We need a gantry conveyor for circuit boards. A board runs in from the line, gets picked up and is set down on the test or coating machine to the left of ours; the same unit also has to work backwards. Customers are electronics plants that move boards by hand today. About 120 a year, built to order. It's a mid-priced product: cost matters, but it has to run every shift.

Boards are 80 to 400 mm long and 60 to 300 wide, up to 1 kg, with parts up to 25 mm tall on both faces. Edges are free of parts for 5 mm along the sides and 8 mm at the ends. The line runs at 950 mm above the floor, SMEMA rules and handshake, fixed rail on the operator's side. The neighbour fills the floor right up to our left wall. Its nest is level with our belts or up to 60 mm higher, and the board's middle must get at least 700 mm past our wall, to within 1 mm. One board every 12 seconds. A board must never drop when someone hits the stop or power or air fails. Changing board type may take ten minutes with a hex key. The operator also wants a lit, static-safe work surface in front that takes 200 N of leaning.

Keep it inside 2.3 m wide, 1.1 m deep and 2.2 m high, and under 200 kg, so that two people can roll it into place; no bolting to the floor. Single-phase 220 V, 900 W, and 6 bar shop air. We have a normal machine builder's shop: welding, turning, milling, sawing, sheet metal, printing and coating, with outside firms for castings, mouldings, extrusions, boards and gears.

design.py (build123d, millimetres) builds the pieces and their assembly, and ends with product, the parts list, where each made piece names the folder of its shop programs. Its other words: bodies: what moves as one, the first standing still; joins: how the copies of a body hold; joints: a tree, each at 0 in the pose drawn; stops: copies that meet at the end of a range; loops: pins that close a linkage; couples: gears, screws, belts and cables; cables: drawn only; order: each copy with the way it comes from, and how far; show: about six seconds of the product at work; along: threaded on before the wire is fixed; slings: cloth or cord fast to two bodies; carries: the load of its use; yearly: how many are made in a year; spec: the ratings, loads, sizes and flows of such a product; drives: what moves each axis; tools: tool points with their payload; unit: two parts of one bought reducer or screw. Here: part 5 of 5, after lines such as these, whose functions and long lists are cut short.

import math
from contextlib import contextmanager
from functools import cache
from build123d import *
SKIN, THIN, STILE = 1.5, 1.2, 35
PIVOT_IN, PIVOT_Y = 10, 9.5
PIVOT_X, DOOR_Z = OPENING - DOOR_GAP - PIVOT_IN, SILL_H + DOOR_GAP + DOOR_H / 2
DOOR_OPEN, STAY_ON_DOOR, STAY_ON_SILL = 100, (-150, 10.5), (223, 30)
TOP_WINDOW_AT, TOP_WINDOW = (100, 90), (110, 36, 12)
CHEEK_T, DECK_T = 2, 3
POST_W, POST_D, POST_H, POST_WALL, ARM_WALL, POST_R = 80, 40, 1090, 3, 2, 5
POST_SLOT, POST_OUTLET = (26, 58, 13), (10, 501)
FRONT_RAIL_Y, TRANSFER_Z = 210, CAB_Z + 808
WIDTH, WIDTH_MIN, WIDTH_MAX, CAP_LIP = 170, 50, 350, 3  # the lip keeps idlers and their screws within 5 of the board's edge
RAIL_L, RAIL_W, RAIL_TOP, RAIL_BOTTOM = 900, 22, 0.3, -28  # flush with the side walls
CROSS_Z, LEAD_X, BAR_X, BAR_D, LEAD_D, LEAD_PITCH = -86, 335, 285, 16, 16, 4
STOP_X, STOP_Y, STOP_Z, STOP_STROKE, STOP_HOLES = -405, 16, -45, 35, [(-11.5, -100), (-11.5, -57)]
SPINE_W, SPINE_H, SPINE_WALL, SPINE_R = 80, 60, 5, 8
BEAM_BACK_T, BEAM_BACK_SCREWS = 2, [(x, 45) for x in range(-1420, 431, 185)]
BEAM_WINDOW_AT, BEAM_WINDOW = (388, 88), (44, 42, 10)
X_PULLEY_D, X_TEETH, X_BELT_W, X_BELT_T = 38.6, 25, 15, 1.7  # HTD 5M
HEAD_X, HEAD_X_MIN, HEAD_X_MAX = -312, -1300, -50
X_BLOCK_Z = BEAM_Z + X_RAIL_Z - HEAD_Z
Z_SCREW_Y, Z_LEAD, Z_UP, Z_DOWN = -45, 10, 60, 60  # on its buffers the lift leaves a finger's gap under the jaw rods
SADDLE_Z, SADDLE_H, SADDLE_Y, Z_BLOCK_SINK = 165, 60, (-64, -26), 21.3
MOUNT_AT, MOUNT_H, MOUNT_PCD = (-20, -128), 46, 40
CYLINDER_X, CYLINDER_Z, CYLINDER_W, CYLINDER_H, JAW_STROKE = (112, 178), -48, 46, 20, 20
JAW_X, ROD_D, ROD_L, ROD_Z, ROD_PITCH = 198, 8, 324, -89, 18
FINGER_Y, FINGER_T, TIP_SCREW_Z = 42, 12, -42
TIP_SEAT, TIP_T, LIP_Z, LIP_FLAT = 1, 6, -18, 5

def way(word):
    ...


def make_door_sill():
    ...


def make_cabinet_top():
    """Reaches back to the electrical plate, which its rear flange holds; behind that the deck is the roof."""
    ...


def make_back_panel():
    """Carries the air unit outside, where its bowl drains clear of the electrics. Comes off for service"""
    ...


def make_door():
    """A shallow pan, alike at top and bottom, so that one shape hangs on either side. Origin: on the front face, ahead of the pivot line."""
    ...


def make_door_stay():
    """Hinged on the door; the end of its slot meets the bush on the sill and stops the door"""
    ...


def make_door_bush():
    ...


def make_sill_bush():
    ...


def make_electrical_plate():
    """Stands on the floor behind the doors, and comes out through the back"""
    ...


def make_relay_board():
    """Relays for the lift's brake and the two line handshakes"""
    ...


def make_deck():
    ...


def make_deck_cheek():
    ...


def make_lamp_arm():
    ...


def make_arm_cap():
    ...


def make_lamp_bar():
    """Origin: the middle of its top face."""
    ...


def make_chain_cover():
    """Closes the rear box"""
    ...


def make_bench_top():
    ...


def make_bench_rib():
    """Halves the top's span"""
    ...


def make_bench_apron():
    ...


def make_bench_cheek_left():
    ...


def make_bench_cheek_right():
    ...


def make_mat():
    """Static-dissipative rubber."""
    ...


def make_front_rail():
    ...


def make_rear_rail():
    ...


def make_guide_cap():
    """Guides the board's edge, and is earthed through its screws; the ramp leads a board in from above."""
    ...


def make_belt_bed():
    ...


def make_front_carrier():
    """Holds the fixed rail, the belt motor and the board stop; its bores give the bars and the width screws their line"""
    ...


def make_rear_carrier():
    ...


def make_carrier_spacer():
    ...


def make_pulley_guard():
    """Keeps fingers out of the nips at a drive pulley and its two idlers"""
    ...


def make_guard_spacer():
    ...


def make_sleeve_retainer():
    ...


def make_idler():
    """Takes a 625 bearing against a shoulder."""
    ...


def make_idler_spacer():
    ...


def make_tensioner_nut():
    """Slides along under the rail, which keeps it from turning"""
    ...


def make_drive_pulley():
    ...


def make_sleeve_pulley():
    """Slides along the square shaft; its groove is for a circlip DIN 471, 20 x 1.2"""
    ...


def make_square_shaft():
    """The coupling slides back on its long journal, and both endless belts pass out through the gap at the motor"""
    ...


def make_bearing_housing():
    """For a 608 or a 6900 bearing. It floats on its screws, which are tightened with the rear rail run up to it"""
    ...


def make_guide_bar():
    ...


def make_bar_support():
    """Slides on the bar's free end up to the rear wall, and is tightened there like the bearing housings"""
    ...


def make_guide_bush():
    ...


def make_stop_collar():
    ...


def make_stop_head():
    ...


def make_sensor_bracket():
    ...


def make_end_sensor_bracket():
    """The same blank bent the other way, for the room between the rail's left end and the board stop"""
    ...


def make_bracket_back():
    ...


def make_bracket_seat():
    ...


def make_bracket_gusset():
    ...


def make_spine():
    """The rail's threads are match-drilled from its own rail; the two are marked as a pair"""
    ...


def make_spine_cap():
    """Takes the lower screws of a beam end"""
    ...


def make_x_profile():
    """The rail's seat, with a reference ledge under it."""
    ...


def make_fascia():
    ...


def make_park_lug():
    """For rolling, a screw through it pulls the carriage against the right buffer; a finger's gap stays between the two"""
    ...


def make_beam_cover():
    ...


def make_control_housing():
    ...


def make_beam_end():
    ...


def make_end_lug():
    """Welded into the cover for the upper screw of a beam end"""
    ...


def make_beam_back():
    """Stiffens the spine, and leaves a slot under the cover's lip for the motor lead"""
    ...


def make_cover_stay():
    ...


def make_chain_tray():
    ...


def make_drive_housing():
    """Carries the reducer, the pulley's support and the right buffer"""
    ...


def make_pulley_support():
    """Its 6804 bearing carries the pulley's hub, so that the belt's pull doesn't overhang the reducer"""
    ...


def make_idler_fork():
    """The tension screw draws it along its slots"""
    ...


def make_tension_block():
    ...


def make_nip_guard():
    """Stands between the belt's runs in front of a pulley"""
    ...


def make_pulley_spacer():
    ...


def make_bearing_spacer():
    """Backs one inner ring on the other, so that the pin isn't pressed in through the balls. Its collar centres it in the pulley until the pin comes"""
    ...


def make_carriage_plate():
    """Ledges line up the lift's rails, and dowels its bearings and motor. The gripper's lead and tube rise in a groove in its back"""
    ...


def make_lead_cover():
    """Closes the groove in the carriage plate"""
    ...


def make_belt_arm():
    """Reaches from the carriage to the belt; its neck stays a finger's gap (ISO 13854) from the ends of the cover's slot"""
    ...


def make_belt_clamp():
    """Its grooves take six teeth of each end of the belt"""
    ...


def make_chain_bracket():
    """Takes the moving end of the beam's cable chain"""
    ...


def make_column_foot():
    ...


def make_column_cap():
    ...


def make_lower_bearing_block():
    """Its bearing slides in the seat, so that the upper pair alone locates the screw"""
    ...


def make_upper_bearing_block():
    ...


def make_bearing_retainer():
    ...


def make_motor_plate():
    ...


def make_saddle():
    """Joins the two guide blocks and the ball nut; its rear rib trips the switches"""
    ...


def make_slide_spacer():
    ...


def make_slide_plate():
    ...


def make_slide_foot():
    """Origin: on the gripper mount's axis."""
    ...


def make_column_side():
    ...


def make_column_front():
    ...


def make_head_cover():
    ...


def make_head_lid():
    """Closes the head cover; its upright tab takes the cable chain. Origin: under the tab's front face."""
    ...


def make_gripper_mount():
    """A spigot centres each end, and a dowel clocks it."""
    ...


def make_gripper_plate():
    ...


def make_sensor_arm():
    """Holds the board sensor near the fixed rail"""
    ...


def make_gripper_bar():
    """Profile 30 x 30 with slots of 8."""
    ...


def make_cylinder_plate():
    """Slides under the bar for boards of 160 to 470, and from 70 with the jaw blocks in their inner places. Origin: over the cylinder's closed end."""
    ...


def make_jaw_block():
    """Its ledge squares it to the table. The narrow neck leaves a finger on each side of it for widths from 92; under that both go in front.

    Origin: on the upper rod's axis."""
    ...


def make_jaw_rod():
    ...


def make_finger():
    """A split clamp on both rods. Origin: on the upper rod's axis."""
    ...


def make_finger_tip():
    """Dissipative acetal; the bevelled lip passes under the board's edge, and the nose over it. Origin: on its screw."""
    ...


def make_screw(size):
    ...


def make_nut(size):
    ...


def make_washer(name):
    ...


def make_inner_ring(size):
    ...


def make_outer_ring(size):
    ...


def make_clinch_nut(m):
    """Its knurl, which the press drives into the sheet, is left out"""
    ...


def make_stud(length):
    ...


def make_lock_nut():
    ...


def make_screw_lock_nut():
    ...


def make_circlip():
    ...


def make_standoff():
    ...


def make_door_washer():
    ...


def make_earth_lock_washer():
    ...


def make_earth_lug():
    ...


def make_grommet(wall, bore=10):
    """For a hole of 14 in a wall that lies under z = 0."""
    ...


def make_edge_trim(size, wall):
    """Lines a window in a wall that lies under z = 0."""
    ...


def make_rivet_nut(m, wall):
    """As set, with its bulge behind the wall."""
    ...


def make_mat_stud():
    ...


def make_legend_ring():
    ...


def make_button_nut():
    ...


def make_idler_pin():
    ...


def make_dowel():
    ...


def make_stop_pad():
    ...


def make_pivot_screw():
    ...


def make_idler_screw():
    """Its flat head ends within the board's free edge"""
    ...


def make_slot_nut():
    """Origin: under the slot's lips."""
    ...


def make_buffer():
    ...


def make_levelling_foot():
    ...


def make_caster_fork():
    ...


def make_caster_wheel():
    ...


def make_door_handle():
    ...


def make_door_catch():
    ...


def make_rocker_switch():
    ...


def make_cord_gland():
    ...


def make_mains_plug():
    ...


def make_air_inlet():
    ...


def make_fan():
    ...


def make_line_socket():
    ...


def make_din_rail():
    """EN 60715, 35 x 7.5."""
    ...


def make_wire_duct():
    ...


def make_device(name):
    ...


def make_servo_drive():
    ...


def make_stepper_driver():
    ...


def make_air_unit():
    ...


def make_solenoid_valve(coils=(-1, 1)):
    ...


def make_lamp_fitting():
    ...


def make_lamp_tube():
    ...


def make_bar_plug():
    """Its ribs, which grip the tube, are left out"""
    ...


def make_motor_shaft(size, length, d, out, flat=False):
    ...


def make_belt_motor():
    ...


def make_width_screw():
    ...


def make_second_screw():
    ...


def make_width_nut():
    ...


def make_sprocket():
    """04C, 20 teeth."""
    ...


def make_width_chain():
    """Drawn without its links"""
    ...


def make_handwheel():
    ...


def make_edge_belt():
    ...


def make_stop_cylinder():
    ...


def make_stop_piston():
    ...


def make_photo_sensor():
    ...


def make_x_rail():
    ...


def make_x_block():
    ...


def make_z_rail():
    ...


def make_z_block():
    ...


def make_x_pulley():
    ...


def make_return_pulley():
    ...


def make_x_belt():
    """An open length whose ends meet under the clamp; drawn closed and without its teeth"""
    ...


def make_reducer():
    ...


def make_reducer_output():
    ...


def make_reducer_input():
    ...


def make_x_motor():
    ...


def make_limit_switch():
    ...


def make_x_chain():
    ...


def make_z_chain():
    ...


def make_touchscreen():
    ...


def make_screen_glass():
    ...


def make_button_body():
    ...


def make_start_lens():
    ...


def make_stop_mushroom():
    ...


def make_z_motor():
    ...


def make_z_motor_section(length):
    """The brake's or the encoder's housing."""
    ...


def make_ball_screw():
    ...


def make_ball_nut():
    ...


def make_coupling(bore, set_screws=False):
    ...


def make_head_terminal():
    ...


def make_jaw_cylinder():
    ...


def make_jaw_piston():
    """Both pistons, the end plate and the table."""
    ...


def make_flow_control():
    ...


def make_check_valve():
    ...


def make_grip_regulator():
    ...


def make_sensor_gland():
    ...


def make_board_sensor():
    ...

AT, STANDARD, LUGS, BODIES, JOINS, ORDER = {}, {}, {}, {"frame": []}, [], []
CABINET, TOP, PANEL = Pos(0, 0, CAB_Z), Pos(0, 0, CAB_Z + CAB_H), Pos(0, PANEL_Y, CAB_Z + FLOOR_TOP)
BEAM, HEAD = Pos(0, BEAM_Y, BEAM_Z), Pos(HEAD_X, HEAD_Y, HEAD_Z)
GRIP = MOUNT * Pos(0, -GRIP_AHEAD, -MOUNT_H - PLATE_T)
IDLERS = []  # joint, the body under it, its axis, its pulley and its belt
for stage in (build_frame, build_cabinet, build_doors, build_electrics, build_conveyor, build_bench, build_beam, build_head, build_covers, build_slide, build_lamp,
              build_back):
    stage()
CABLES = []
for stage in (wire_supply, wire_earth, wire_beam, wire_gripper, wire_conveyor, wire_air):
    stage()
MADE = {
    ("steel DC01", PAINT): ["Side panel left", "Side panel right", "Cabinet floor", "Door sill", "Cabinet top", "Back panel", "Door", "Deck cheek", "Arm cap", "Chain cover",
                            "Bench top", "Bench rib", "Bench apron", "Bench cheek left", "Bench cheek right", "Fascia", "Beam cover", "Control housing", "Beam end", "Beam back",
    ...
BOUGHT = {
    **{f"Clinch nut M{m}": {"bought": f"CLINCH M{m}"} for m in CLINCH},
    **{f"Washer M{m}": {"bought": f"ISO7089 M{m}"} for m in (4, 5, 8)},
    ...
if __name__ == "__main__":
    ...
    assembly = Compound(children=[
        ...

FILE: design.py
        *[at * make_door_sill() for at in AT["Door sill"]],  # Door sill
        *[at * make_clinch_nut(3) for at in AT["Clinch nut M3"]],  # Clinch nut M3
        *[at * make_stud(12) for at in AT["Earth stud"]],  # Earth stud
        *[at * make_stud(16) for at in AT["Stay stud"]],  # Stay stud
        *[at * make_cabinet_top() for at in AT["Cabinet top"]],  # Cabinet top
        *[at * make_deck() for at in AT["Deck"]],  # Deck
        *[at * make_clinch_nut(4) for at in AT["Clinch nut M4"]],  # Clinch nut M4
        *[at * make_deck_cheek() for at in AT["Deck cheek"]],  # Deck cheek
        *[at * make_lamp_arm() for at in AT["Lamp arm"]],  # Lamp arm
        *[at * make_arm_cap() for at in AT["Arm cap"]],  # Arm cap
        *[at * make_rivet_nut(8, POST_WALL) for at in AT["Rivet nut M8"]],  # Rivet nut M8
        *[at * make_rivet_nut(4, POST_WALL) for at in AT["Rivet nut M4"]],  # Rivet nut M4
        *[at * make_rivet_nut(5, ARM_WALL) for at in AT["Rivet nut M5"]],  # Rivet nut M5
        *[at * make_edge_trim(POST_SLOT, POST_WALL) for at in AT["Post grommet"]],  # Post grommet
        *[at * make_edge_trim(TOP_WINDOW, SKIN) for at in AT["Top grommet"]],  # Top grommet
        *[at * make_grommet(DECK_T) for at in AT["Deck grommet"]],  # Deck grommet
        *[at * make_caster_fork() for at in AT["Caster fork"]],  # Caster fork
        *[at * make_caster_wheel() for at in AT["Caster wheel"]],  # Caster wheel
        *[at * make_screw(STANDARD["Caster screw"]) for at in AT["Caster screw"]],  # Caster screw
        *[at * make_levelling_foot() for at in AT["Levelling foot"]],  # Levelling foot
        *[at * make_nut(STANDARD["Foot nut"]) for at in AT["Foot nut"]],  # Foot nut
        *[at * make_cord_gland() for at in AT["Cord gland"]],  # Cord gland
        *[at * make_nut(STANDARD["Gland nut"]) for at in AT["Gland nut"]],  # Gland nut
        *[at * make_air_inlet() for at in AT["Air inlet"]],  # Air inlet
        *[at * make_nut(STANDARD["Thin nut"]) for at in AT["Thin nut"]],  # Thin nut
        *[at * make_earth_lock_washer() for at in AT["Earth lock washer"]],  # Earth lock washer
        *[at * make_earth_lug() for at in AT["Earth lug"]],  # Earth lug
        *[at * make_nut(STANDARD["Earth nut"]) for at in AT["Earth nut"]],  # Earth nut
        *[at * make_electrical_plate() for at in AT["Electrical plate"]],  # Electrical plate
        *[at * make_standoff() for at in AT["Standoff"]],  # Standoff
        *[at * make_din_rail() for at in AT["DIN rail"]],  # DIN rail
        *[at * make_wire_duct() for at in AT["Wire duct"]],  # Wire duct
        *[at * make_servo_drive() for at in AT["Servo drive"]],  # Servo drive
        *[at * make_stepper_driver() for at in AT["Stepper driver"]],  # Stepper driver
        *[at * make_air_unit() for at in AT["Air unit"]],  # Air unit
        *[at * make_screw(STANDARD["Panel screw"]) for at in AT["Panel screw"]],  # Panel screw
        *[at * make_solenoid_valve() for at in AT["Solenoid valve"]],  # Solenoid valve
        *[at * make_screw(STANDARD["Valve screw"]) for at in AT["Valve screw"]],  # Valve screw
        *[at * make_relay_board() for at in AT["Relay board"]],  # Relay board
        *[at * make_screw(STANDARD["Cover screw"]) for at in AT["Cover screw"]],  # Cover screw
        *[at * make_device("Breaker") for at in AT["Breaker"]],  # Breaker
        *[at * make_device("Line filter") for at in AT["Line filter"]],  # Line filter
        *[at * make_device("Terminal row") for at in AT["Terminal row"]],  # Terminal row
        *[at * make_device("Power supply") for at in AT["Power supply"]],  # Power supply
        *[at * make_device("Fuse row") for at in AT["Fuse row"]],  # Fuse row
        *[at * make_device("Controller") for at in AT["Controller"]],  # Controller
        *[at * make_device("Stop monitor") for at in AT["Stop monitor"]],  # Stop monitor
        *[at * make_device("Contactor") for at in AT["Contactor"]],  # Contactor
        *[at * make_screw(STANDARD["Plate screw"]) for at in AT["Plate screw"]],  # Plate screw
        *[at * make_front_carrier() for at in AT["Front carrier"]],  # Front carrier
        *[at * make_belt_motor() for at in AT["Belt motor"]],  # Belt motor
        *[at * make_motor_shaft(57, 76, 8, 32, flat=True) for at in AT["Belt motor shaft"]],  # Belt motor shaft
        *[at * make_screw(STANDARD["Motor screw"]) for at in AT["Motor screw"]],  # Motor screw
        *[at * make_drive_pulley() for at in AT["Drive pulley"]],  # Drive pulley
        *[at * make_coupling(8, set_screws=True) for at in AT["Shaft coupling"]],  # Shaft coupling
        *[at * make_stop_cylinder() for at in AT["Stop cylinder"]],  # Stop cylinder
        *[at * make_stop_piston() for at in AT["Stop piston"]],  # Stop piston
        *[at * make_screw(STANDARD["Stop screw"]) for at in AT["Stop screw"]],  # Stop screw
        *[at * make_stop_head() for at in AT["Stop head"]],  # Stop head
        *[at * make_idler_spacer() for at in AT["Idler spacer"]],  # Idler spacer
        *[at * make_idler() for at in AT["Idler"]],  # Idler
        *[at * make_inner_ring("625") for at in AT["Bearing 625 inner"]],  # Bearing 625 inner
        *[at * make_outer_ring("625") for at in AT["Bearing 625 outer"]],  # Bearing 625 outer
        *[at * make_screw(STANDARD["Tensioner screw"]) for at in AT["Tensioner screw"]],  # Tensioner screw
        *[at * make_tensioner_nut() for at in AT["Tensioner nut"]],  # Tensioner nut
        *[at * make_idler_screw() for at in AT["Idler screw"]],  # Idler screw
        *[at * make_front_rail() for at in AT["Front rail"]],  # Front rail
        *[at * make_belt_bed() for at in AT["Belt bed"]],  # Belt bed
        *[at * make_screw(STANDARD["Bed screw"]) for at in AT["Bed screw"]],  # Bed screw
        *[at * make_end_sensor_bracket() for at in AT["End sensor bracket"]],  # End sensor bracket
        *[at * make_sensor_bracket() for at in AT["Sensor bracket"]],  # Sensor bracket
        *[at * make_photo_sensor() for at in AT["Photo sensor"]],  # Photo sensor
        *[at * make_screw(STANDARD["Sensor screw"]) for at in AT["Sensor screw"]],  # Sensor screw
        *[at * make_screw(STANDARD["Rail screw"]) for at in AT["Rail screw"]],  # Rail screw
        *[at * make_edge_belt() for at in AT["Edge belt"]],  # Edge belt
        *[at * make_guard_spacer() for at in AT["Guard spacer"]],  # Guard spacer
        *[at * make_pulley_guard() for at in AT["Pulley guard"]],  # Pulley guard
        *[at * make_screw(STANDARD["Guard screw"]) for at in AT["Guard screw"]],  # Guard screw
        *[at * make_guide_cap() for at in AT["Guide cap"]],  # Guide cap
        *[at * make_screw(STANDARD["Cap screw"]) for at in AT["Cap screw"]],  # Cap screw
        *[at * make_rear_carrier() for at in AT["Rear carrier"]],  # Rear carrier
        *[at * make_guide_bush() for at in AT["Guide bush"]],  # Guide bush
        *[at * make_inner_ring("6804") for at in AT["Bearing 6804 inner"]],  # Bearing 6804 inner
        *[at * make_outer_ring("6804") for at in AT["Bearing 6804 outer"]],  # Bearing 6804 outer
        *[at * make_sleeve_pulley() for at in AT["Sleeve pulley"]],  # Sleeve pulley
        *[at * make_circlip() for at in AT["Circlip"]],  # Circlip
        *[at * make_sleeve_retainer() for at in AT["Sleeve retainer"]],  # Sleeve retainer
        *[at * make_width_nut() for at in AT["Second nut"]],  # Second nut
        *[at * make_width_nut() for at in AT["Width nut"]],  # Width nut
        *[at * make_screw(STANDARD["Nut screw"]) for at in AT["Nut screw"]],  # Nut screw
        *[at * make_rear_rail() for at in AT["Rear rail"]],  # Rear rail
        *[at * make_guide_bar() for at in AT["Guide bar"]],  # Guide bar
        *[at * make_bar_support() for at in AT["Bar support"]],  # Bar support
        *[at * make_stop_collar() for at in AT["Stop collar"]],  # Stop collar
        *[at * make_screw(STANDARD["Set screw M5"]) for at in AT["Set screw M5"]],  # Set screw M5
        *[at * make_carrier_spacer() for at in AT["Carrier spacer"]],  # Carrier spacer
        *[at * make_screw(STANDARD["Carrier screw"]) for at in AT["Carrier screw"]],  # Carrier screw
        *[at * make_screw(STANDARD["Bar screw"]) for at in AT["Bar screw"]],  # Bar screw
        *[at * make_screw(STANDARD["Wall screw"]) for at in AT["Wall screw"]],  # Wall screw
        *[at * make_washer("Washer M5") for at in AT["Washer M5"]],  # Washer M5
        *[at * make_square_shaft() for at in AT["Square shaft"]],  # Square shaft
        *[at * make_bearing_housing() for at in AT["Bearing housing"]],  # Bearing housing
        *[at * make_inner_ring("608") for at in AT["Bearing 608 inner"]],  # Bearing 608 inner
        *[at * make_outer_ring("608") for at in AT["Bearing 608 outer"]],  # Bearing 608 outer
        *[at * make_screw(STANDARD["Housing screw"]) for at in AT["Housing screw"]],  # Housing screw
        *[at * make_washer("Washer M4") for at in AT["Washer M4"]],  # Washer M4
        *[at * make_screw(STANDARD["Set screw M4"]) for at in AT["Set screw M4"]],  # Set screw M4
        *[at * make_second_screw() for at in AT["Second screw"]],  # Second screw
        *[at * make_washer("Bearing shim") for at in AT["Bearing shim"]],  # Bearing shim
        *[at * make_inner_ring("6900") for at in AT["Bearing 6900 inner"]],  # Bearing 6900 inner
        *[at * make_outer_ring("6900") for at in AT["Bearing 6900 outer"]],  # Bearing 6900 outer
        *[at * make_washer("Sprocket spacer") for at in AT["Sprocket spacer"]],  # Sprocket spacer
        *[at * make_sprocket() for at in AT["Sprocket"]],  # Sprocket
        *[at * make_width_screw() for at in AT["Width screw"]],  # Width screw
        *[at * make_width_chain() for at in AT["Width chain"]],  # Width chain
        *[at * make_chain_cover() for at in AT["Chain cover"]],  # Chain cover
        *[at * make_screw(STANDARD["Back screw"]) for at in AT["Back screw"]],  # Back screw
        *[at * make_bench_top() for at in AT["Bench top"]],  # Bench top
        *[at * make_bench_rib() for at in AT["Bench rib"]],  # Bench rib
        *[at * make_bench_apron() for at in AT["Bench apron"]],  # Bench apron
        *[at * make_bench_cheek_left() for at in AT["Bench cheek left"]],  # Bench cheek left
        *[at * make_bench_cheek_right() for at in AT["Bench cheek right"]],  # Bench cheek right
        *[at * make_mat() for at in AT["Mat"]],  # Mat
        *[at * make_mat_stud() for at in AT["Mat stud"]],  # Mat stud
        *[at * make_rocker_switch() for at in AT["Rocker switch"]],  # Rocker switch
        *[at * make_grommet(SKIN, 10.3) for at in AT["Apron bush"]],  # Apron bush
        *[at * make_handwheel() for at in AT["Handwheel"]],  # Handwheel
        *[at * make_bracket_back() for at in AT["Bracket back"]],  # Bracket back
        *[at * make_bracket_seat() for at in AT["Bracket seat"]],  # Bracket seat
        *[at * make_bracket_gusset() for at in AT["Bracket gusset"]],  # Bracket gusset
        *[at * make_washer("Washer M8") for at in AT["Washer M8"]],  # Washer M8
        *[at * make_screw(STANDARD["Bracket bolt"]) for at in AT["Bracket bolt"]],  # Bracket bolt
        *[at * make_spine() for at in AT["Spine"]],  # Spine
        *[at * make_spine_cap() for at in AT["Spine cap"]],  # Spine cap
        *[at * make_rivet_nut(6, SPINE_WALL) for at in AT["Rivet nut M6"]],  # Rivet nut M6
        *[at * make_beam_back() for at in AT["Beam back"]],  # Beam back
        *[at * make_edge_trim(BEAM_WINDOW, BEAM_BACK_T) for at in AT["Beam grommet"]],  # Beam grommet
        *[at * make_washer("Spine washer") for at in AT["Spine washer"]],  # Spine washer
        *[at * make_screw(STANDARD["Spine bolt"]) for at in AT["Spine bolt"]],  # Spine bolt
        *[at * make_x_profile() for at in AT["X profile"]],  # X profile
        *[at * make_x_rail() for at in AT["X rail"]],  # X rail
        *[at * make_screw(STANDARD["X rail screw"]) for at in AT["X rail screw"]],  # X rail screw
        *[at * make_x_block() for at in AT["X block"]],  # X block
        *[at * make_park_lug() for at in AT["Park lug"]],  # Park lug
        *[at * make_screw(STANDARD["Lug screw"]) for at in AT["Lug screw"]],  # Lug screw
        *[at * make_screw(STANDARD["Park screw"]) for at in AT["Park screw"]],  # Park screw
        *[at * make_fascia() for at in AT["Fascia"]],  # Fascia
        *[at * make_screw(STANDARD["Fascia screw"]) for at in AT["Fascia screw"]],  # Fascia screw
        *[at * make_drive_housing() for at in AT["Drive housing"]],  # Drive housing
        *[at * make_dowel() for at in AT["Dowel"]],  # Dowel
        *[at * make_reducer() for at in AT["Reducer"]],  # Reducer
        *[at * make_reducer_output() for at in AT["Reducer output"]],  # Reducer output
        *[at * make_reducer_input() for at in AT["Reducer input"]],  # Reducer input
        *[at * make_screw(STANDARD["Reducer screw"]) for at in AT["Reducer screw"]],  # Reducer screw
        *[at * make_x_motor() for at in AT["X motor"]],  # X motor
        *[at * make_motor_shaft(60, 88, 14, 30) for at in AT["X motor shaft"]],  # X motor shaft
        *[at * make_screw(STANDARD["X motor screw"]) for at in AT["X motor screw"]],  # X motor screw
        *[at * make_x_pulley() for at in AT["X pulley"]],  # X pulley
        *[at * make_pulley_support() for at in AT["Pulley support"]],  # Pulley support
        *[at * make_buffer() for at in AT["Buffer"]],  # Buffer
        *[at * make_screw(STANDARD["Drive screw"]) for at in AT["Drive screw"]],  # Drive screw
        *[at * make_idler_fork() for at in AT["Idler fork"]],  # Idler fork
        *[at * make_return_pulley() for at in AT["Return pulley"]],  # Return pulley
        *[at * make_bearing_spacer() for at in AT["Bearing spacer"]],  # Bearing spacer
        *[at * make_pulley_spacer() for at in AT["Pulley spacer"]],  # Pulley spacer
        *[at * make_idler_pin() for at in AT["Idler pin"]],  # Idler pin
        *[at * make_tension_block() for at in AT["Tension block"]],  # Tension block
        *[at * make_screw(STANDARD["Tension screw"]) for at in AT["Tension screw"]],  # Tension screw
        *[at * make_nip_guard() for at in AT["Nip guard"]],  # Nip guard
        *[at * make_screw(STANDARD["Earth screw"]) for at in AT["Earth screw"]],  # Earth screw
        *[at * make_limit_switch() for at in AT["Limit switch"]],  # Limit switch
        *[at * make_screw(STANDARD["Switch screw"]) for at in AT["Switch screw"]],  # Switch screw
        *[at * make_chain_tray() for at in AT["Chain tray"]],  # Chain tray
        *[at * make_cover_stay() for at in AT["Cover stay"]],  # Cover stay
        *[at * make_carriage_plate() for at in AT["Carriage plate"]],  # Carriage plate
        *[at * make_lead_cover() for at in AT["Lead cover"]],  # Lead cover
        *[at * make_belt_arm() for at in AT["Belt arm"]],  # Belt arm
        *[at * make_screw(STANDARD["Arm screw"]) for at in AT["Arm screw"]],  # Arm screw
        *[at * make_chain_bracket() for at in AT["Chain bracket"]],  # Chain bracket
        *[at * make_screw(STANDARD["X block screw"]) for at in AT["X block screw"]],  # X block screw
        *[at * make_x_belt() for at in AT["X belt"]],  # X belt
        *[at * make_belt_clamp() for at in AT["Belt clamp"]],  # Belt clamp
        *[at * make_screw(STANDARD["Clamp screw"]) for at in AT["Clamp screw"]],  # Clamp screw
        *[at * make_x_chain() for at in AT["X chain"]],  # X chain
        *[at * make_z_rail() for at in AT["Z rail"]],  # Z rail
        *[at * make_screw(STANDARD["Z rail screw"]) for at in AT["Z rail screw"]],  # Z rail screw
        *[at * make_z_block() for at in AT["Z block"]],  # Z block
        *[at * make_ball_screw() for at in AT["Ball screw"]],  # Ball screw
        *[at * make_ball_nut() for at in AT["Ball nut"]],  # Ball nut
        *[at * make_saddle() for at in AT["Saddle"]],  # Saddle
        *[at * make_screw(STANDARD["Ball nut screw"]) for at in AT["Ball nut screw"]],  # Ball nut screw
        *[at * make_lower_bearing_block() for at in AT["Lower bearing block"]],  # Lower bearing block
        *[at * make_upper_bearing_block() for at in AT["Upper bearing block"]],  # Upper bearing block
        *[at * make_inner_ring("708") for at in AT["Bearing 708 inner"]],  # Bearing 708 inner
        *[at * make_outer_ring("708") for at in AT["Bearing 708 outer"]],  # Bearing 708 outer
        *[at * make_stop_pad() for at in AT["Stop pad"]],  # Stop pad
        *[at * make_screw_lock_nut() for at in AT["Screw lock nut"]],  # Screw lock nut
        *[at * make_bearing_retainer() for at in AT["Bearing retainer"]],  # Bearing retainer
        *[at * make_coupling(6) for at in AT["Coupling"]],  # Coupling
        *[at * make_screw(STANDARD["Z block screw"]) for at in AT["Z block screw"]],  # Z block screw
        *[at * make_motor_plate() for at in AT["Motor plate"]],  # Motor plate
        *[at * make_column_foot() for at in AT["Column foot"]],  # Column foot
        *[at * make_column_cap() for at in AT["Column cap"]],  # Column cap
        *[at * make_screw(STANDARD["Shelf screw"]) for at in AT["Shelf screw"]],  # Shelf screw
        *[at * make_z_motor() for at in AT["Z motor"]],  # Z motor
        *[at * make_z_motor_section(12) for at in AT["Z brake"]],  # Z brake
        *[at * make_z_motor_section(33) for at in AT["Z encoder"]],  # Z encoder
        *[at * make_motor_shaft(40, 70, 8, 25) for at in AT["Z motor shaft"]],  # Z motor shaft
        *[at * make_beam_cover() for at in AT["Beam cover"]],  # Beam cover
        *[at * make_control_housing() for at in AT["Control housing"]],  # Control housing
        *[at * make_end_lug() for at in AT["End lug"]],  # End lug
        *[at * make_beam_end() for at in AT["Beam end"]],  # Beam end
        *[at * make_touchscreen() for at in AT["Touchscreen"]],  # Touchscreen
        *[at * make_screen_glass() for at in AT["Screen glass"]],  # Screen glass
        *[at * make_legend_ring() for at in AT["Legend ring"]],  # Legend ring
        *[at * make_button_body() for at in AT["Start button"]],  # Start button
        *[at * make_start_lens() for at in AT["Start lens"]],  # Start lens
        *[at * make_button_body() for at in AT["Stop button"]],  # Stop button
        *[at * make_stop_mushroom() for at in AT["Stop mushroom"]],  # Stop mushroom
        *[at * make_button_nut() for at in AT["Button nut"]],  # Button nut
        *[at * make_column_side() for at in AT["Column side"]],  # Column side
        *[at * make_column_front() for at in AT["Column front"]],  # Column front
        *[at * make_slide_spacer() for at in AT["Slide spacer"]],  # Slide spacer
        *[at * make_slide_plate() for at in AT["Slide plate"]],  # Slide plate
        *[at * make_slide_foot() for at in AT["Slide foot"]],  # Slide foot
        *[at * make_screw(STANDARD["Mount screw"]) for at in AT["Mount screw"]],  # Mount screw
        *[at * make_sensor_gland() for at in AT["Sensor gland"]],  # Sensor gland
        *[at * make_gripper_mount() for at in AT["Gripper mount"]],  # Gripper mount
        *[at * make_gripper_plate() for at in AT["Gripper plate"]],  # Gripper plate
        *[at * make_sensor_arm() for at in AT["Sensor arm"]],  # Sensor arm

        *[at * make_board_sensor() for at in AT["Board sensor"]],  # Board sensor
        *[at * make_head_terminal() for at in AT["Head terminal"]],  # Head terminal
        *[at * make_screw(STANDARD["Slide screw"]) for at in AT["Slide screw"]],  # Slide screw
        *[at * make_gripper_bar() for at in AT["Gripper bar"]],  # Gripper bar
        *[at * make_slot_nut() for at in AT["Slot nut"]],  # Slot nut
        *[at * make_grip_regulator() for at in AT["Grip regulator"]],  # Grip regulator
        *[at * make_screw(STANDARD["Slot screw"]) for at in AT["Slot screw"]],  # Slot screw
        *[at * make_check_valve() for at in AT["Check valve"]],  # Check valve
        *[at * make_cylinder_plate() for at in AT["Cylinder plate"]],  # Cylinder plate
        *[at * make_screw(STANDARD["Setting screw"]) for at in AT["Setting screw"]],  # Setting screw
        *[at * make_jaw_cylinder() for at in AT["Jaw cylinder"]],  # Jaw cylinder
        *[at * make_jaw_piston() for at in AT["Jaw piston"]],  # Jaw piston
        *[at * make_screw(STANDARD["Cylinder screw"]) for at in AT["Cylinder screw"]],  # Cylinder screw
        *[at * make_flow_control() for at in AT["Flow control"]],  # Flow control
        *[at * make_jaw_block() for at in AT["Jaw block"]],  # Jaw block
        *[at * make_screw(STANDARD["Jaw screw"]) for at in AT["Jaw screw"]],  # Jaw screw
        *[at * make_jaw_rod() for at in AT["Jaw rod"]],  # Jaw rod
        *[at * make_finger() for at in AT["Finger"]],  # Finger
        *[at * make_finger_tip() for at in AT["Finger tip"]],  # Finger tip
        *[at * make_screw(STANDARD["Tip screw"]) for at in AT["Tip screw"]],  # Tip screw
        *[at * make_head_lid() for at in AT["Head lid"]],  # Head lid
        *[at * make_z_chain() for at in AT["Z chain"]],  # Z chain
        *[at * make_screw(STANDARD["Chain screw"]) for at in AT["Chain screw"]],  # Chain screw
        *[at * make_head_cover() for at in AT["Head cover"]],  # Head cover
        *[at * make_lamp_bar() for at in AT["Lamp bar"]],  # Lamp bar
        *[at * make_grommet(2) for at in AT["Lamp grommet"]],  # Lamp grommet
        *[at * make_screw(STANDARD["Lamp bar screw"]) for at in AT["Lamp bar screw"]],  # Lamp bar screw
        *[at * make_bar_plug() for at in AT["Bar plug"]],  # Bar plug
        *[at * make_lamp_fitting() for at in AT["Lamp fitting"]],  # Lamp fitting
        *[at * make_lamp_tube() for at in AT["Lamp tube"]],  # Lamp tube
        *[at * make_screw(STANDARD["Lamp screw"]) for at in AT["Lamp screw"]],  # Lamp screw
        *[at * make_door_catch() for at in AT["Door catch"]],  # Door catch
        *[at * make_door_washer() for at in AT["Door washer"]],  # Door washer
        *[at * make_door() for at in AT["Door"]],  # Door
        *[at * make_door_handle() for at in AT["Door handle"]],  # Door handle
        *[at * make_washer("Stay washer") for at in AT["Stay washer"]],  # Stay washer
        *[at * make_pivot_screw() for at in AT["Pivot screw"]],  # Pivot screw
        *[at * make_door_bush() for at in AT["Door bush"]],  # Door bush
        *[at * make_sill_bush() for at in AT["Sill bush"]],  # Sill bush
        *[at * make_door_stay() for at in AT["Door stay"]],  # Door stay
        *[at * make_lock_nut() for at in AT["Stay nut"]],  # Stay nut
        *[at * make_back_panel() for at in AT["Back panel"]],  # Back panel
        *[at * make_grommet(THIN) for at in AT["Back grommet"]],  # Back grommet
        *[at * make_solenoid_valve((1,)) for at in AT["Dump valve"]],  # Dump valve
        *[at * make_fan() for at in AT["Fan"]],  # Fan
        *[at * make_line_socket() for at in AT["Line socket"]],  # Line socket
        *[at * make_mains_plug() for at in AT["Mains plug"]],  # Mains plug
    ])


def joint(name, kind, on, moves, at, axis, limits=None, **more):
    at = tuple(at.position) if isinstance(at, Location) else at
    return {"name": name, "type": kind, "on": on, "moves": moves, "at": at, "axis": way(axis), **({"range": limits} if limits else {}), **more}


def stops(name, limits, *pairs):
    return [{"joint": name, "at": at, "between": pair} for at, pair in zip(limits, pairs * 2)]


X_RANGE, Z_RANGE = (HEAD_X_MIN - HEAD_X, HEAD_X_MAX - HEAD_X), (-Z_DOWN, Z_UP)
WIDTH_RANGE = (WIDTH_MIN - WIDTH, WIDTH_MAX - WIDTH)
BOARD_L, TIP_OPEN = 350, JAW_X + TIP_SEAT - TIP_T
PICK_X, PICK_Z, PLACE_X = STOP_X + 6 + TIP_OPEN - JAW_STROKE - MOUNT_AT[0] - HEAD_X, -56, -900
JAW_MEETS = 2 * TIP_OPEN - JAW_STROKE - BOARD_L  # the left jaw runs to its stop and is the datum; the right one meets the board short of its own

product = {
    "name": "Board pick-and-place gantry conveyor",
    "yearly": 120,
    "pieces": {
        **{name: {"folder": name.lower().replace(" ", "_"), "material": material, "finish": finish} for (material, finish), names in MADE.items() for name in names},
        **{name: {"bought": size} for name, size in STANDARD.items()},
        **BOUGHT,
    },
    "bodies": BODIES,
    # Set screws, idler screws and all screws of carriage, slide and jaws go in with medium threadlocker, which is not listed
    "joins": JOINS,
    "joints": [
        joint("x", "slide", "frame", "carriage", HEAD * Pos(0, 20, X_BLOCK_Z), "+X", X_RANGE),
        joint("z", "slide", "carriage", "slide", HEAD * Pos(0, -18, SADDLE_Z), "+Z", Z_RANGE),
        joint("left jaw", "slide", "slide", "left jaw", GRIP * Pos(-CYLINDER_X[1], 0, CYLINDER_Z), "+X", (0, JAW_STROKE)),
        joint("right jaw", "slide", "slide", "right jaw", GRIP * Pos(CYLINDER_X[1], 0, CYLINDER_Z), "-X", (0, JAW_STROKE)),
        joint("x pulley", "hinge", "frame", "x pulley", AT["X pulley"][0], "+Y"),
        joint("x rotor", "hinge", "frame", "x rotor", AT["X motor"][0], "+Y"),
        joint("return pulley", "hinge", "frame", "return pulley", AT["Return pulley"][0], "+Y"),
        joint("z screw", "hinge", "carriage", "z screw", AT["Screw lock nut"][0], "+Z"),
        joint("handwheel", "hinge", "frame", "width screw", AT["Width nut"][0], "-Y", [360 * y / LEAD_PITCH for y in WIDTH_RANGE]),
        joint("second screw", "hinge", "frame", "second screw", AT["Second nut"][0], "-Y"),
        joint("width", "slide", "frame", "rear rail", AT["Guide bush"][1], "+Y", WIDTH_RANGE),
        joint("belts", "hinge", "frame", "belt drive", AT["Drive pulley"][0], "+Y"),
        joint("sleeve", "hinge", "rear rail", "sleeve", AT["Sleeve pulley"][0], "+Y"),
        *[joint(name, "hinge", on, name, at, "+Y") for name, on, at, _, _ in IDLERS],
        joint("board stop", "slide", "frame", "board stop", AT["Stop piston"][0], "+Z", (0, STOP_STROKE)),
        joint("left door", "hinge", "frame", "left door", CABINET * Pos(-PIVOT_X, PIVOT_Y, DOOR_Z), "-Z", (0, DOOR_OPEN), holds_by=["Door catch-1", "Door-1"]),
        joint("right door", "hinge", "frame", "right door", CABINET * Pos(PIVOT_X, PIVOT_Y, DOOR_Z), "+Z", (0, DOOR_OPEN), holds_by=["Door catch-2", "Door-2"]),
        joint("left stay", "hinge", "left door", "left stay", AT["Door stay"][0], "+Z"),
        joint("right stay", "hinge", "right door", "right stay", AT["Door stay"][1], "+Z"),
    ],
    "stops": [
        *stops("x", X_RANGE, ["Belt arm-1", "Buffer-2"], ["Belt arm-1", "Buffer-1"]),
        *stops("z", Z_RANGE, ["Saddle-1", "Buffer-3"], ["Saddle-1", "Stop pad-1"]),
        *stops("width", WIDTH_RANGE, ["Guide bush-1", "Stop collar-1"], ["Guide bush-1", "Stop collar-3"]),
        *stops("left jaw", (0, JAW_STROKE), ["Jaw piston-1", "Jaw cylinder-1"]),
        *stops("right jaw", (0, JAW_STROKE), ["Jaw piston-2", "Jaw cylinder-2"]),
        *stops("board stop", (0, STOP_STROKE), ["Stop piston-1", "Stop cylinder-1"]),
        *stops("left door", (0, DOOR_OPEN), ["Door-1", "Door catch-1"], ["Door stay-1", "Sill bush-1"]),
        *stops("right door", (0, DOOR_OPEN), ["Door-2", "Door catch-2"], ["Door stay-2", "Sill bush-2"]),
    ],
    "loops": [{"between": [stay, "frame"], "type": "slot", "at": tuple(bush.position), "axis": way("+Z"), "along": tuple(Plane(at).x_dir)}
              for stay, at, bush in zip(("left stay", "right stay"), AT["Door stay"], AT["Sill bush"])],
    "couples": [
        {"follows": "x pulley", "drive": "x", "ratio": -360 / (5 * X_TEETH), "between": ["X pulley-1", "Belt clamp-1"], "belt": "X belt-1"},
        {"follows": "return pulley", "drive": "x pulley", "between": ["Return pulley-1", "X pulley-1"], "belt": "X belt-1"},
        {"follows": "x rotor", "drive": "x pulley", "ratio": 3, "between": ["Reducer input-1", "Reducer output-1"], "unit": True},
        {"follows": "z screw", "drive": "z", "ratio": -360 / Z_LEAD, "between": ["Ball screw-1", "Ball nut-1"], "unit": True},
        {"follows": "width", "drive": "handwheel", "ratio": LEAD_PITCH / 360, "between": ["Width nut-1", "Width screw-1"], "unit": True},
        {"follows": "second screw", "drive": "handwheel", "between": ["Sprocket-1", "Sprocket-2"], "belt": "Width chain-1"},
        {"follows": "sleeve", "drive": "belts", "ratio": 1, "between": ["Sleeve pulley-1", "Square shaft-1"]},
        *[{"follows": name, "drive": "belts" if on == "frame" else "sleeve", "between": [pulley, "Drive pulley-1" if on == "frame" else "Sleeve pulley-1"], "belt": belt,
           "crossed": at[2] < TRANSFER_Z + RAIL_BOTTOM} for name, on, at, pulley, belt in IDLERS],
    ],
    # Cable chains of pinned links: each rolls between two bodies, and is never taut
    "slings": [["X chain-1", "frame", "carriage"], ["Z chain-1", "carriage", "slide"]],
    "drives": [
        # 1.27 N m x 3 x 0.95 on a pitch radius of 19.9; the drive is limited to twice that, so that a belt set to 400 N a strand stays taut
        # at any place of the head. The PLC keeps the head 60 short of each buffer
        {"joint": "x", "by": ["X motor-1", "X motor shaft-1"], "rated": 180, "peak": 360, "speed": 800},
        # 0.32 N m x 0.9 on a lead of 10; downward the drive is limited to 70 N, which with the slide's weight stays under 140
        {"joint": "z", "by": ["Z motor-1", "Z motor shaft-1"], "rated": 180, "peak": 540, "speed": 200, "brake": True},
        # 170 mm2 on the rod side, the left jaw at 5 bar and the right at the grip regulator's 3; the seals take a fifth
        {"joint": "left jaw", "by": ["Jaw cylinder-1", "Jaw piston-1"], "rated": 68, "peak": 85, "speed": 70},
        {"joint": "right jaw", "by": ["Jaw cylinder-2", "Jaw piston-2"], "rated": 41, "peak": 51, "speed": 70},
        # 20 m/min on a pulley of 40
        {"joint": "belts", "by": ["Belt motor-1", "Belt motor shaft-1"], "rated": 1, "peak": 1.8, "speed": 955},
        # 201 mm2 at 5 bar; the middle sensor slows the belts before a board meets the stop
        {"joint": "board stop", "by": ["Stop cylinder-1", "Stop piston-1"], "rated": 80, "peak": 100, "speed": 100},
    ],
    "tools": [{"on": "Gripper bar-1", "at": tuple((GRIP * Pos(0, 0, ROD_Z + TIP_SCREW_Z + LIP_Z)).position), "payload_kg": 1}],
    # Rails
    #   220 V, 10 A: cord, breaker, main switch, line filter, terminal row. It feeds the 24 V supply (0.8 A), the lamp through its
    #   switch (0.1 A) and, through both contactors, the two servo drives (3.2 A). The earth core ends on a stud on the plate.
    #   24 V, 6.25 A: power supply, four fuses. F1 (2 A) feeds PLC, touchscreen and sensors (1 A), F2 (2 A) stop monitor and coils (0.3 A)
    #   and the fan (0.1 A). Each through a pole of its own in both contactors, F3 (2 A) feeds the dump valve and the PLC's valve outputs
    #   (0.5 A) and the relay board with the brake (0.7 A), and F4 (4 A) the stepper driver (3 A).
    #   Earth: from the terminal row to plate, sill, doors, back panel, bench and spine; lamp and servos have earth cores. All terminals are IP20.
    #   Air, 5 bar: inlet, filter regulator with pressure switch, dump valve. It feeds the stop valve and, through both chains, the grip valve.
    #   Both of its lines reach the check valve at full pressure, so that each can pilot the other open. Behind the check valve only the
    #   right jaw's closing line passes the grip regulator (3 bar, less for slender boards); each port has a flow control.
    # Loads
    #   X motor (2.8 A, peak 8.4) and its encoder: servo drive 1, two leads up the right post.
    #   Z motor (1.1 A, peak 3.3), encoder and brake: servo drive 2, whose brake output works relay K1; the grey hybrid lead through the beam's chain.
    #   Belt motor (3 A): stepper driver, a lead through the bench.
    #   Grip valve, reed switches, board sensor: PLC, the head lead through both chains to the head terminal. The right jaw at its stop means no board.
    #   Z switches (lower limit, and home): PLC, a lead of their own through the beam's chain.
    #   X switches, conveyor sensors, stop valve, pressure switch, touchscreen, the stop monitor's signal contact, start button: PLC.
    #   Dump valve: the second contactor, a lead through the back panel.
    #   Stop button: stop monitor. It opens safe torque off at both servo drives, whose dynamic brakes stop the head in about 30, drops both
    #   contactors and tells the PLC. The lift's brake closes, the valves lose their supply, the dump valve vents the air, and the check
    #   valve keeps the grip. One contact of the start button resets the monitor; the other, pressed again, starts the cycle.
    #   Line handshakes: relays K2 and K3 out and two PLC inputs in, at the two SMEMA sockets.
    "cables": CABLES,
    "order": ORDER,
    "show": [
        {"light": True, "seconds": 0.2},
        {"move": {"belts": -720, "board stop": STOP_STROKE, "x": PICK_X}, "seconds": 1},
        {"move": {"z": PICK_Z, "board stop": 0}, "seconds": 0.5},
        {"move": {"left jaw": JAW_STROKE, "right jaw": JAW_MEETS}, "seconds": 0.3},
        {"move": {"z": 25}, "seconds": 0.5},
        {"move": {"x": PLACE_X}, "seconds": 1.7},
        {"move": {"z": PICK_Z}, "seconds": 0.5},
        {"move": {"left jaw": 0, "right jaw": 0}, "seconds": 0.3},
        {"move": {"z": 0}, "seconds": 0.4},
        {"move": {"x": 0, "belts": -1440}, "seconds": 1.3},
    ],
    "carries": [{"on": ["Mat-1"], "newtons": 200}],
    "spec": {"grams": 160000, "size": [1925, 990, 1845], "volts": 220, "watts": 900},
}
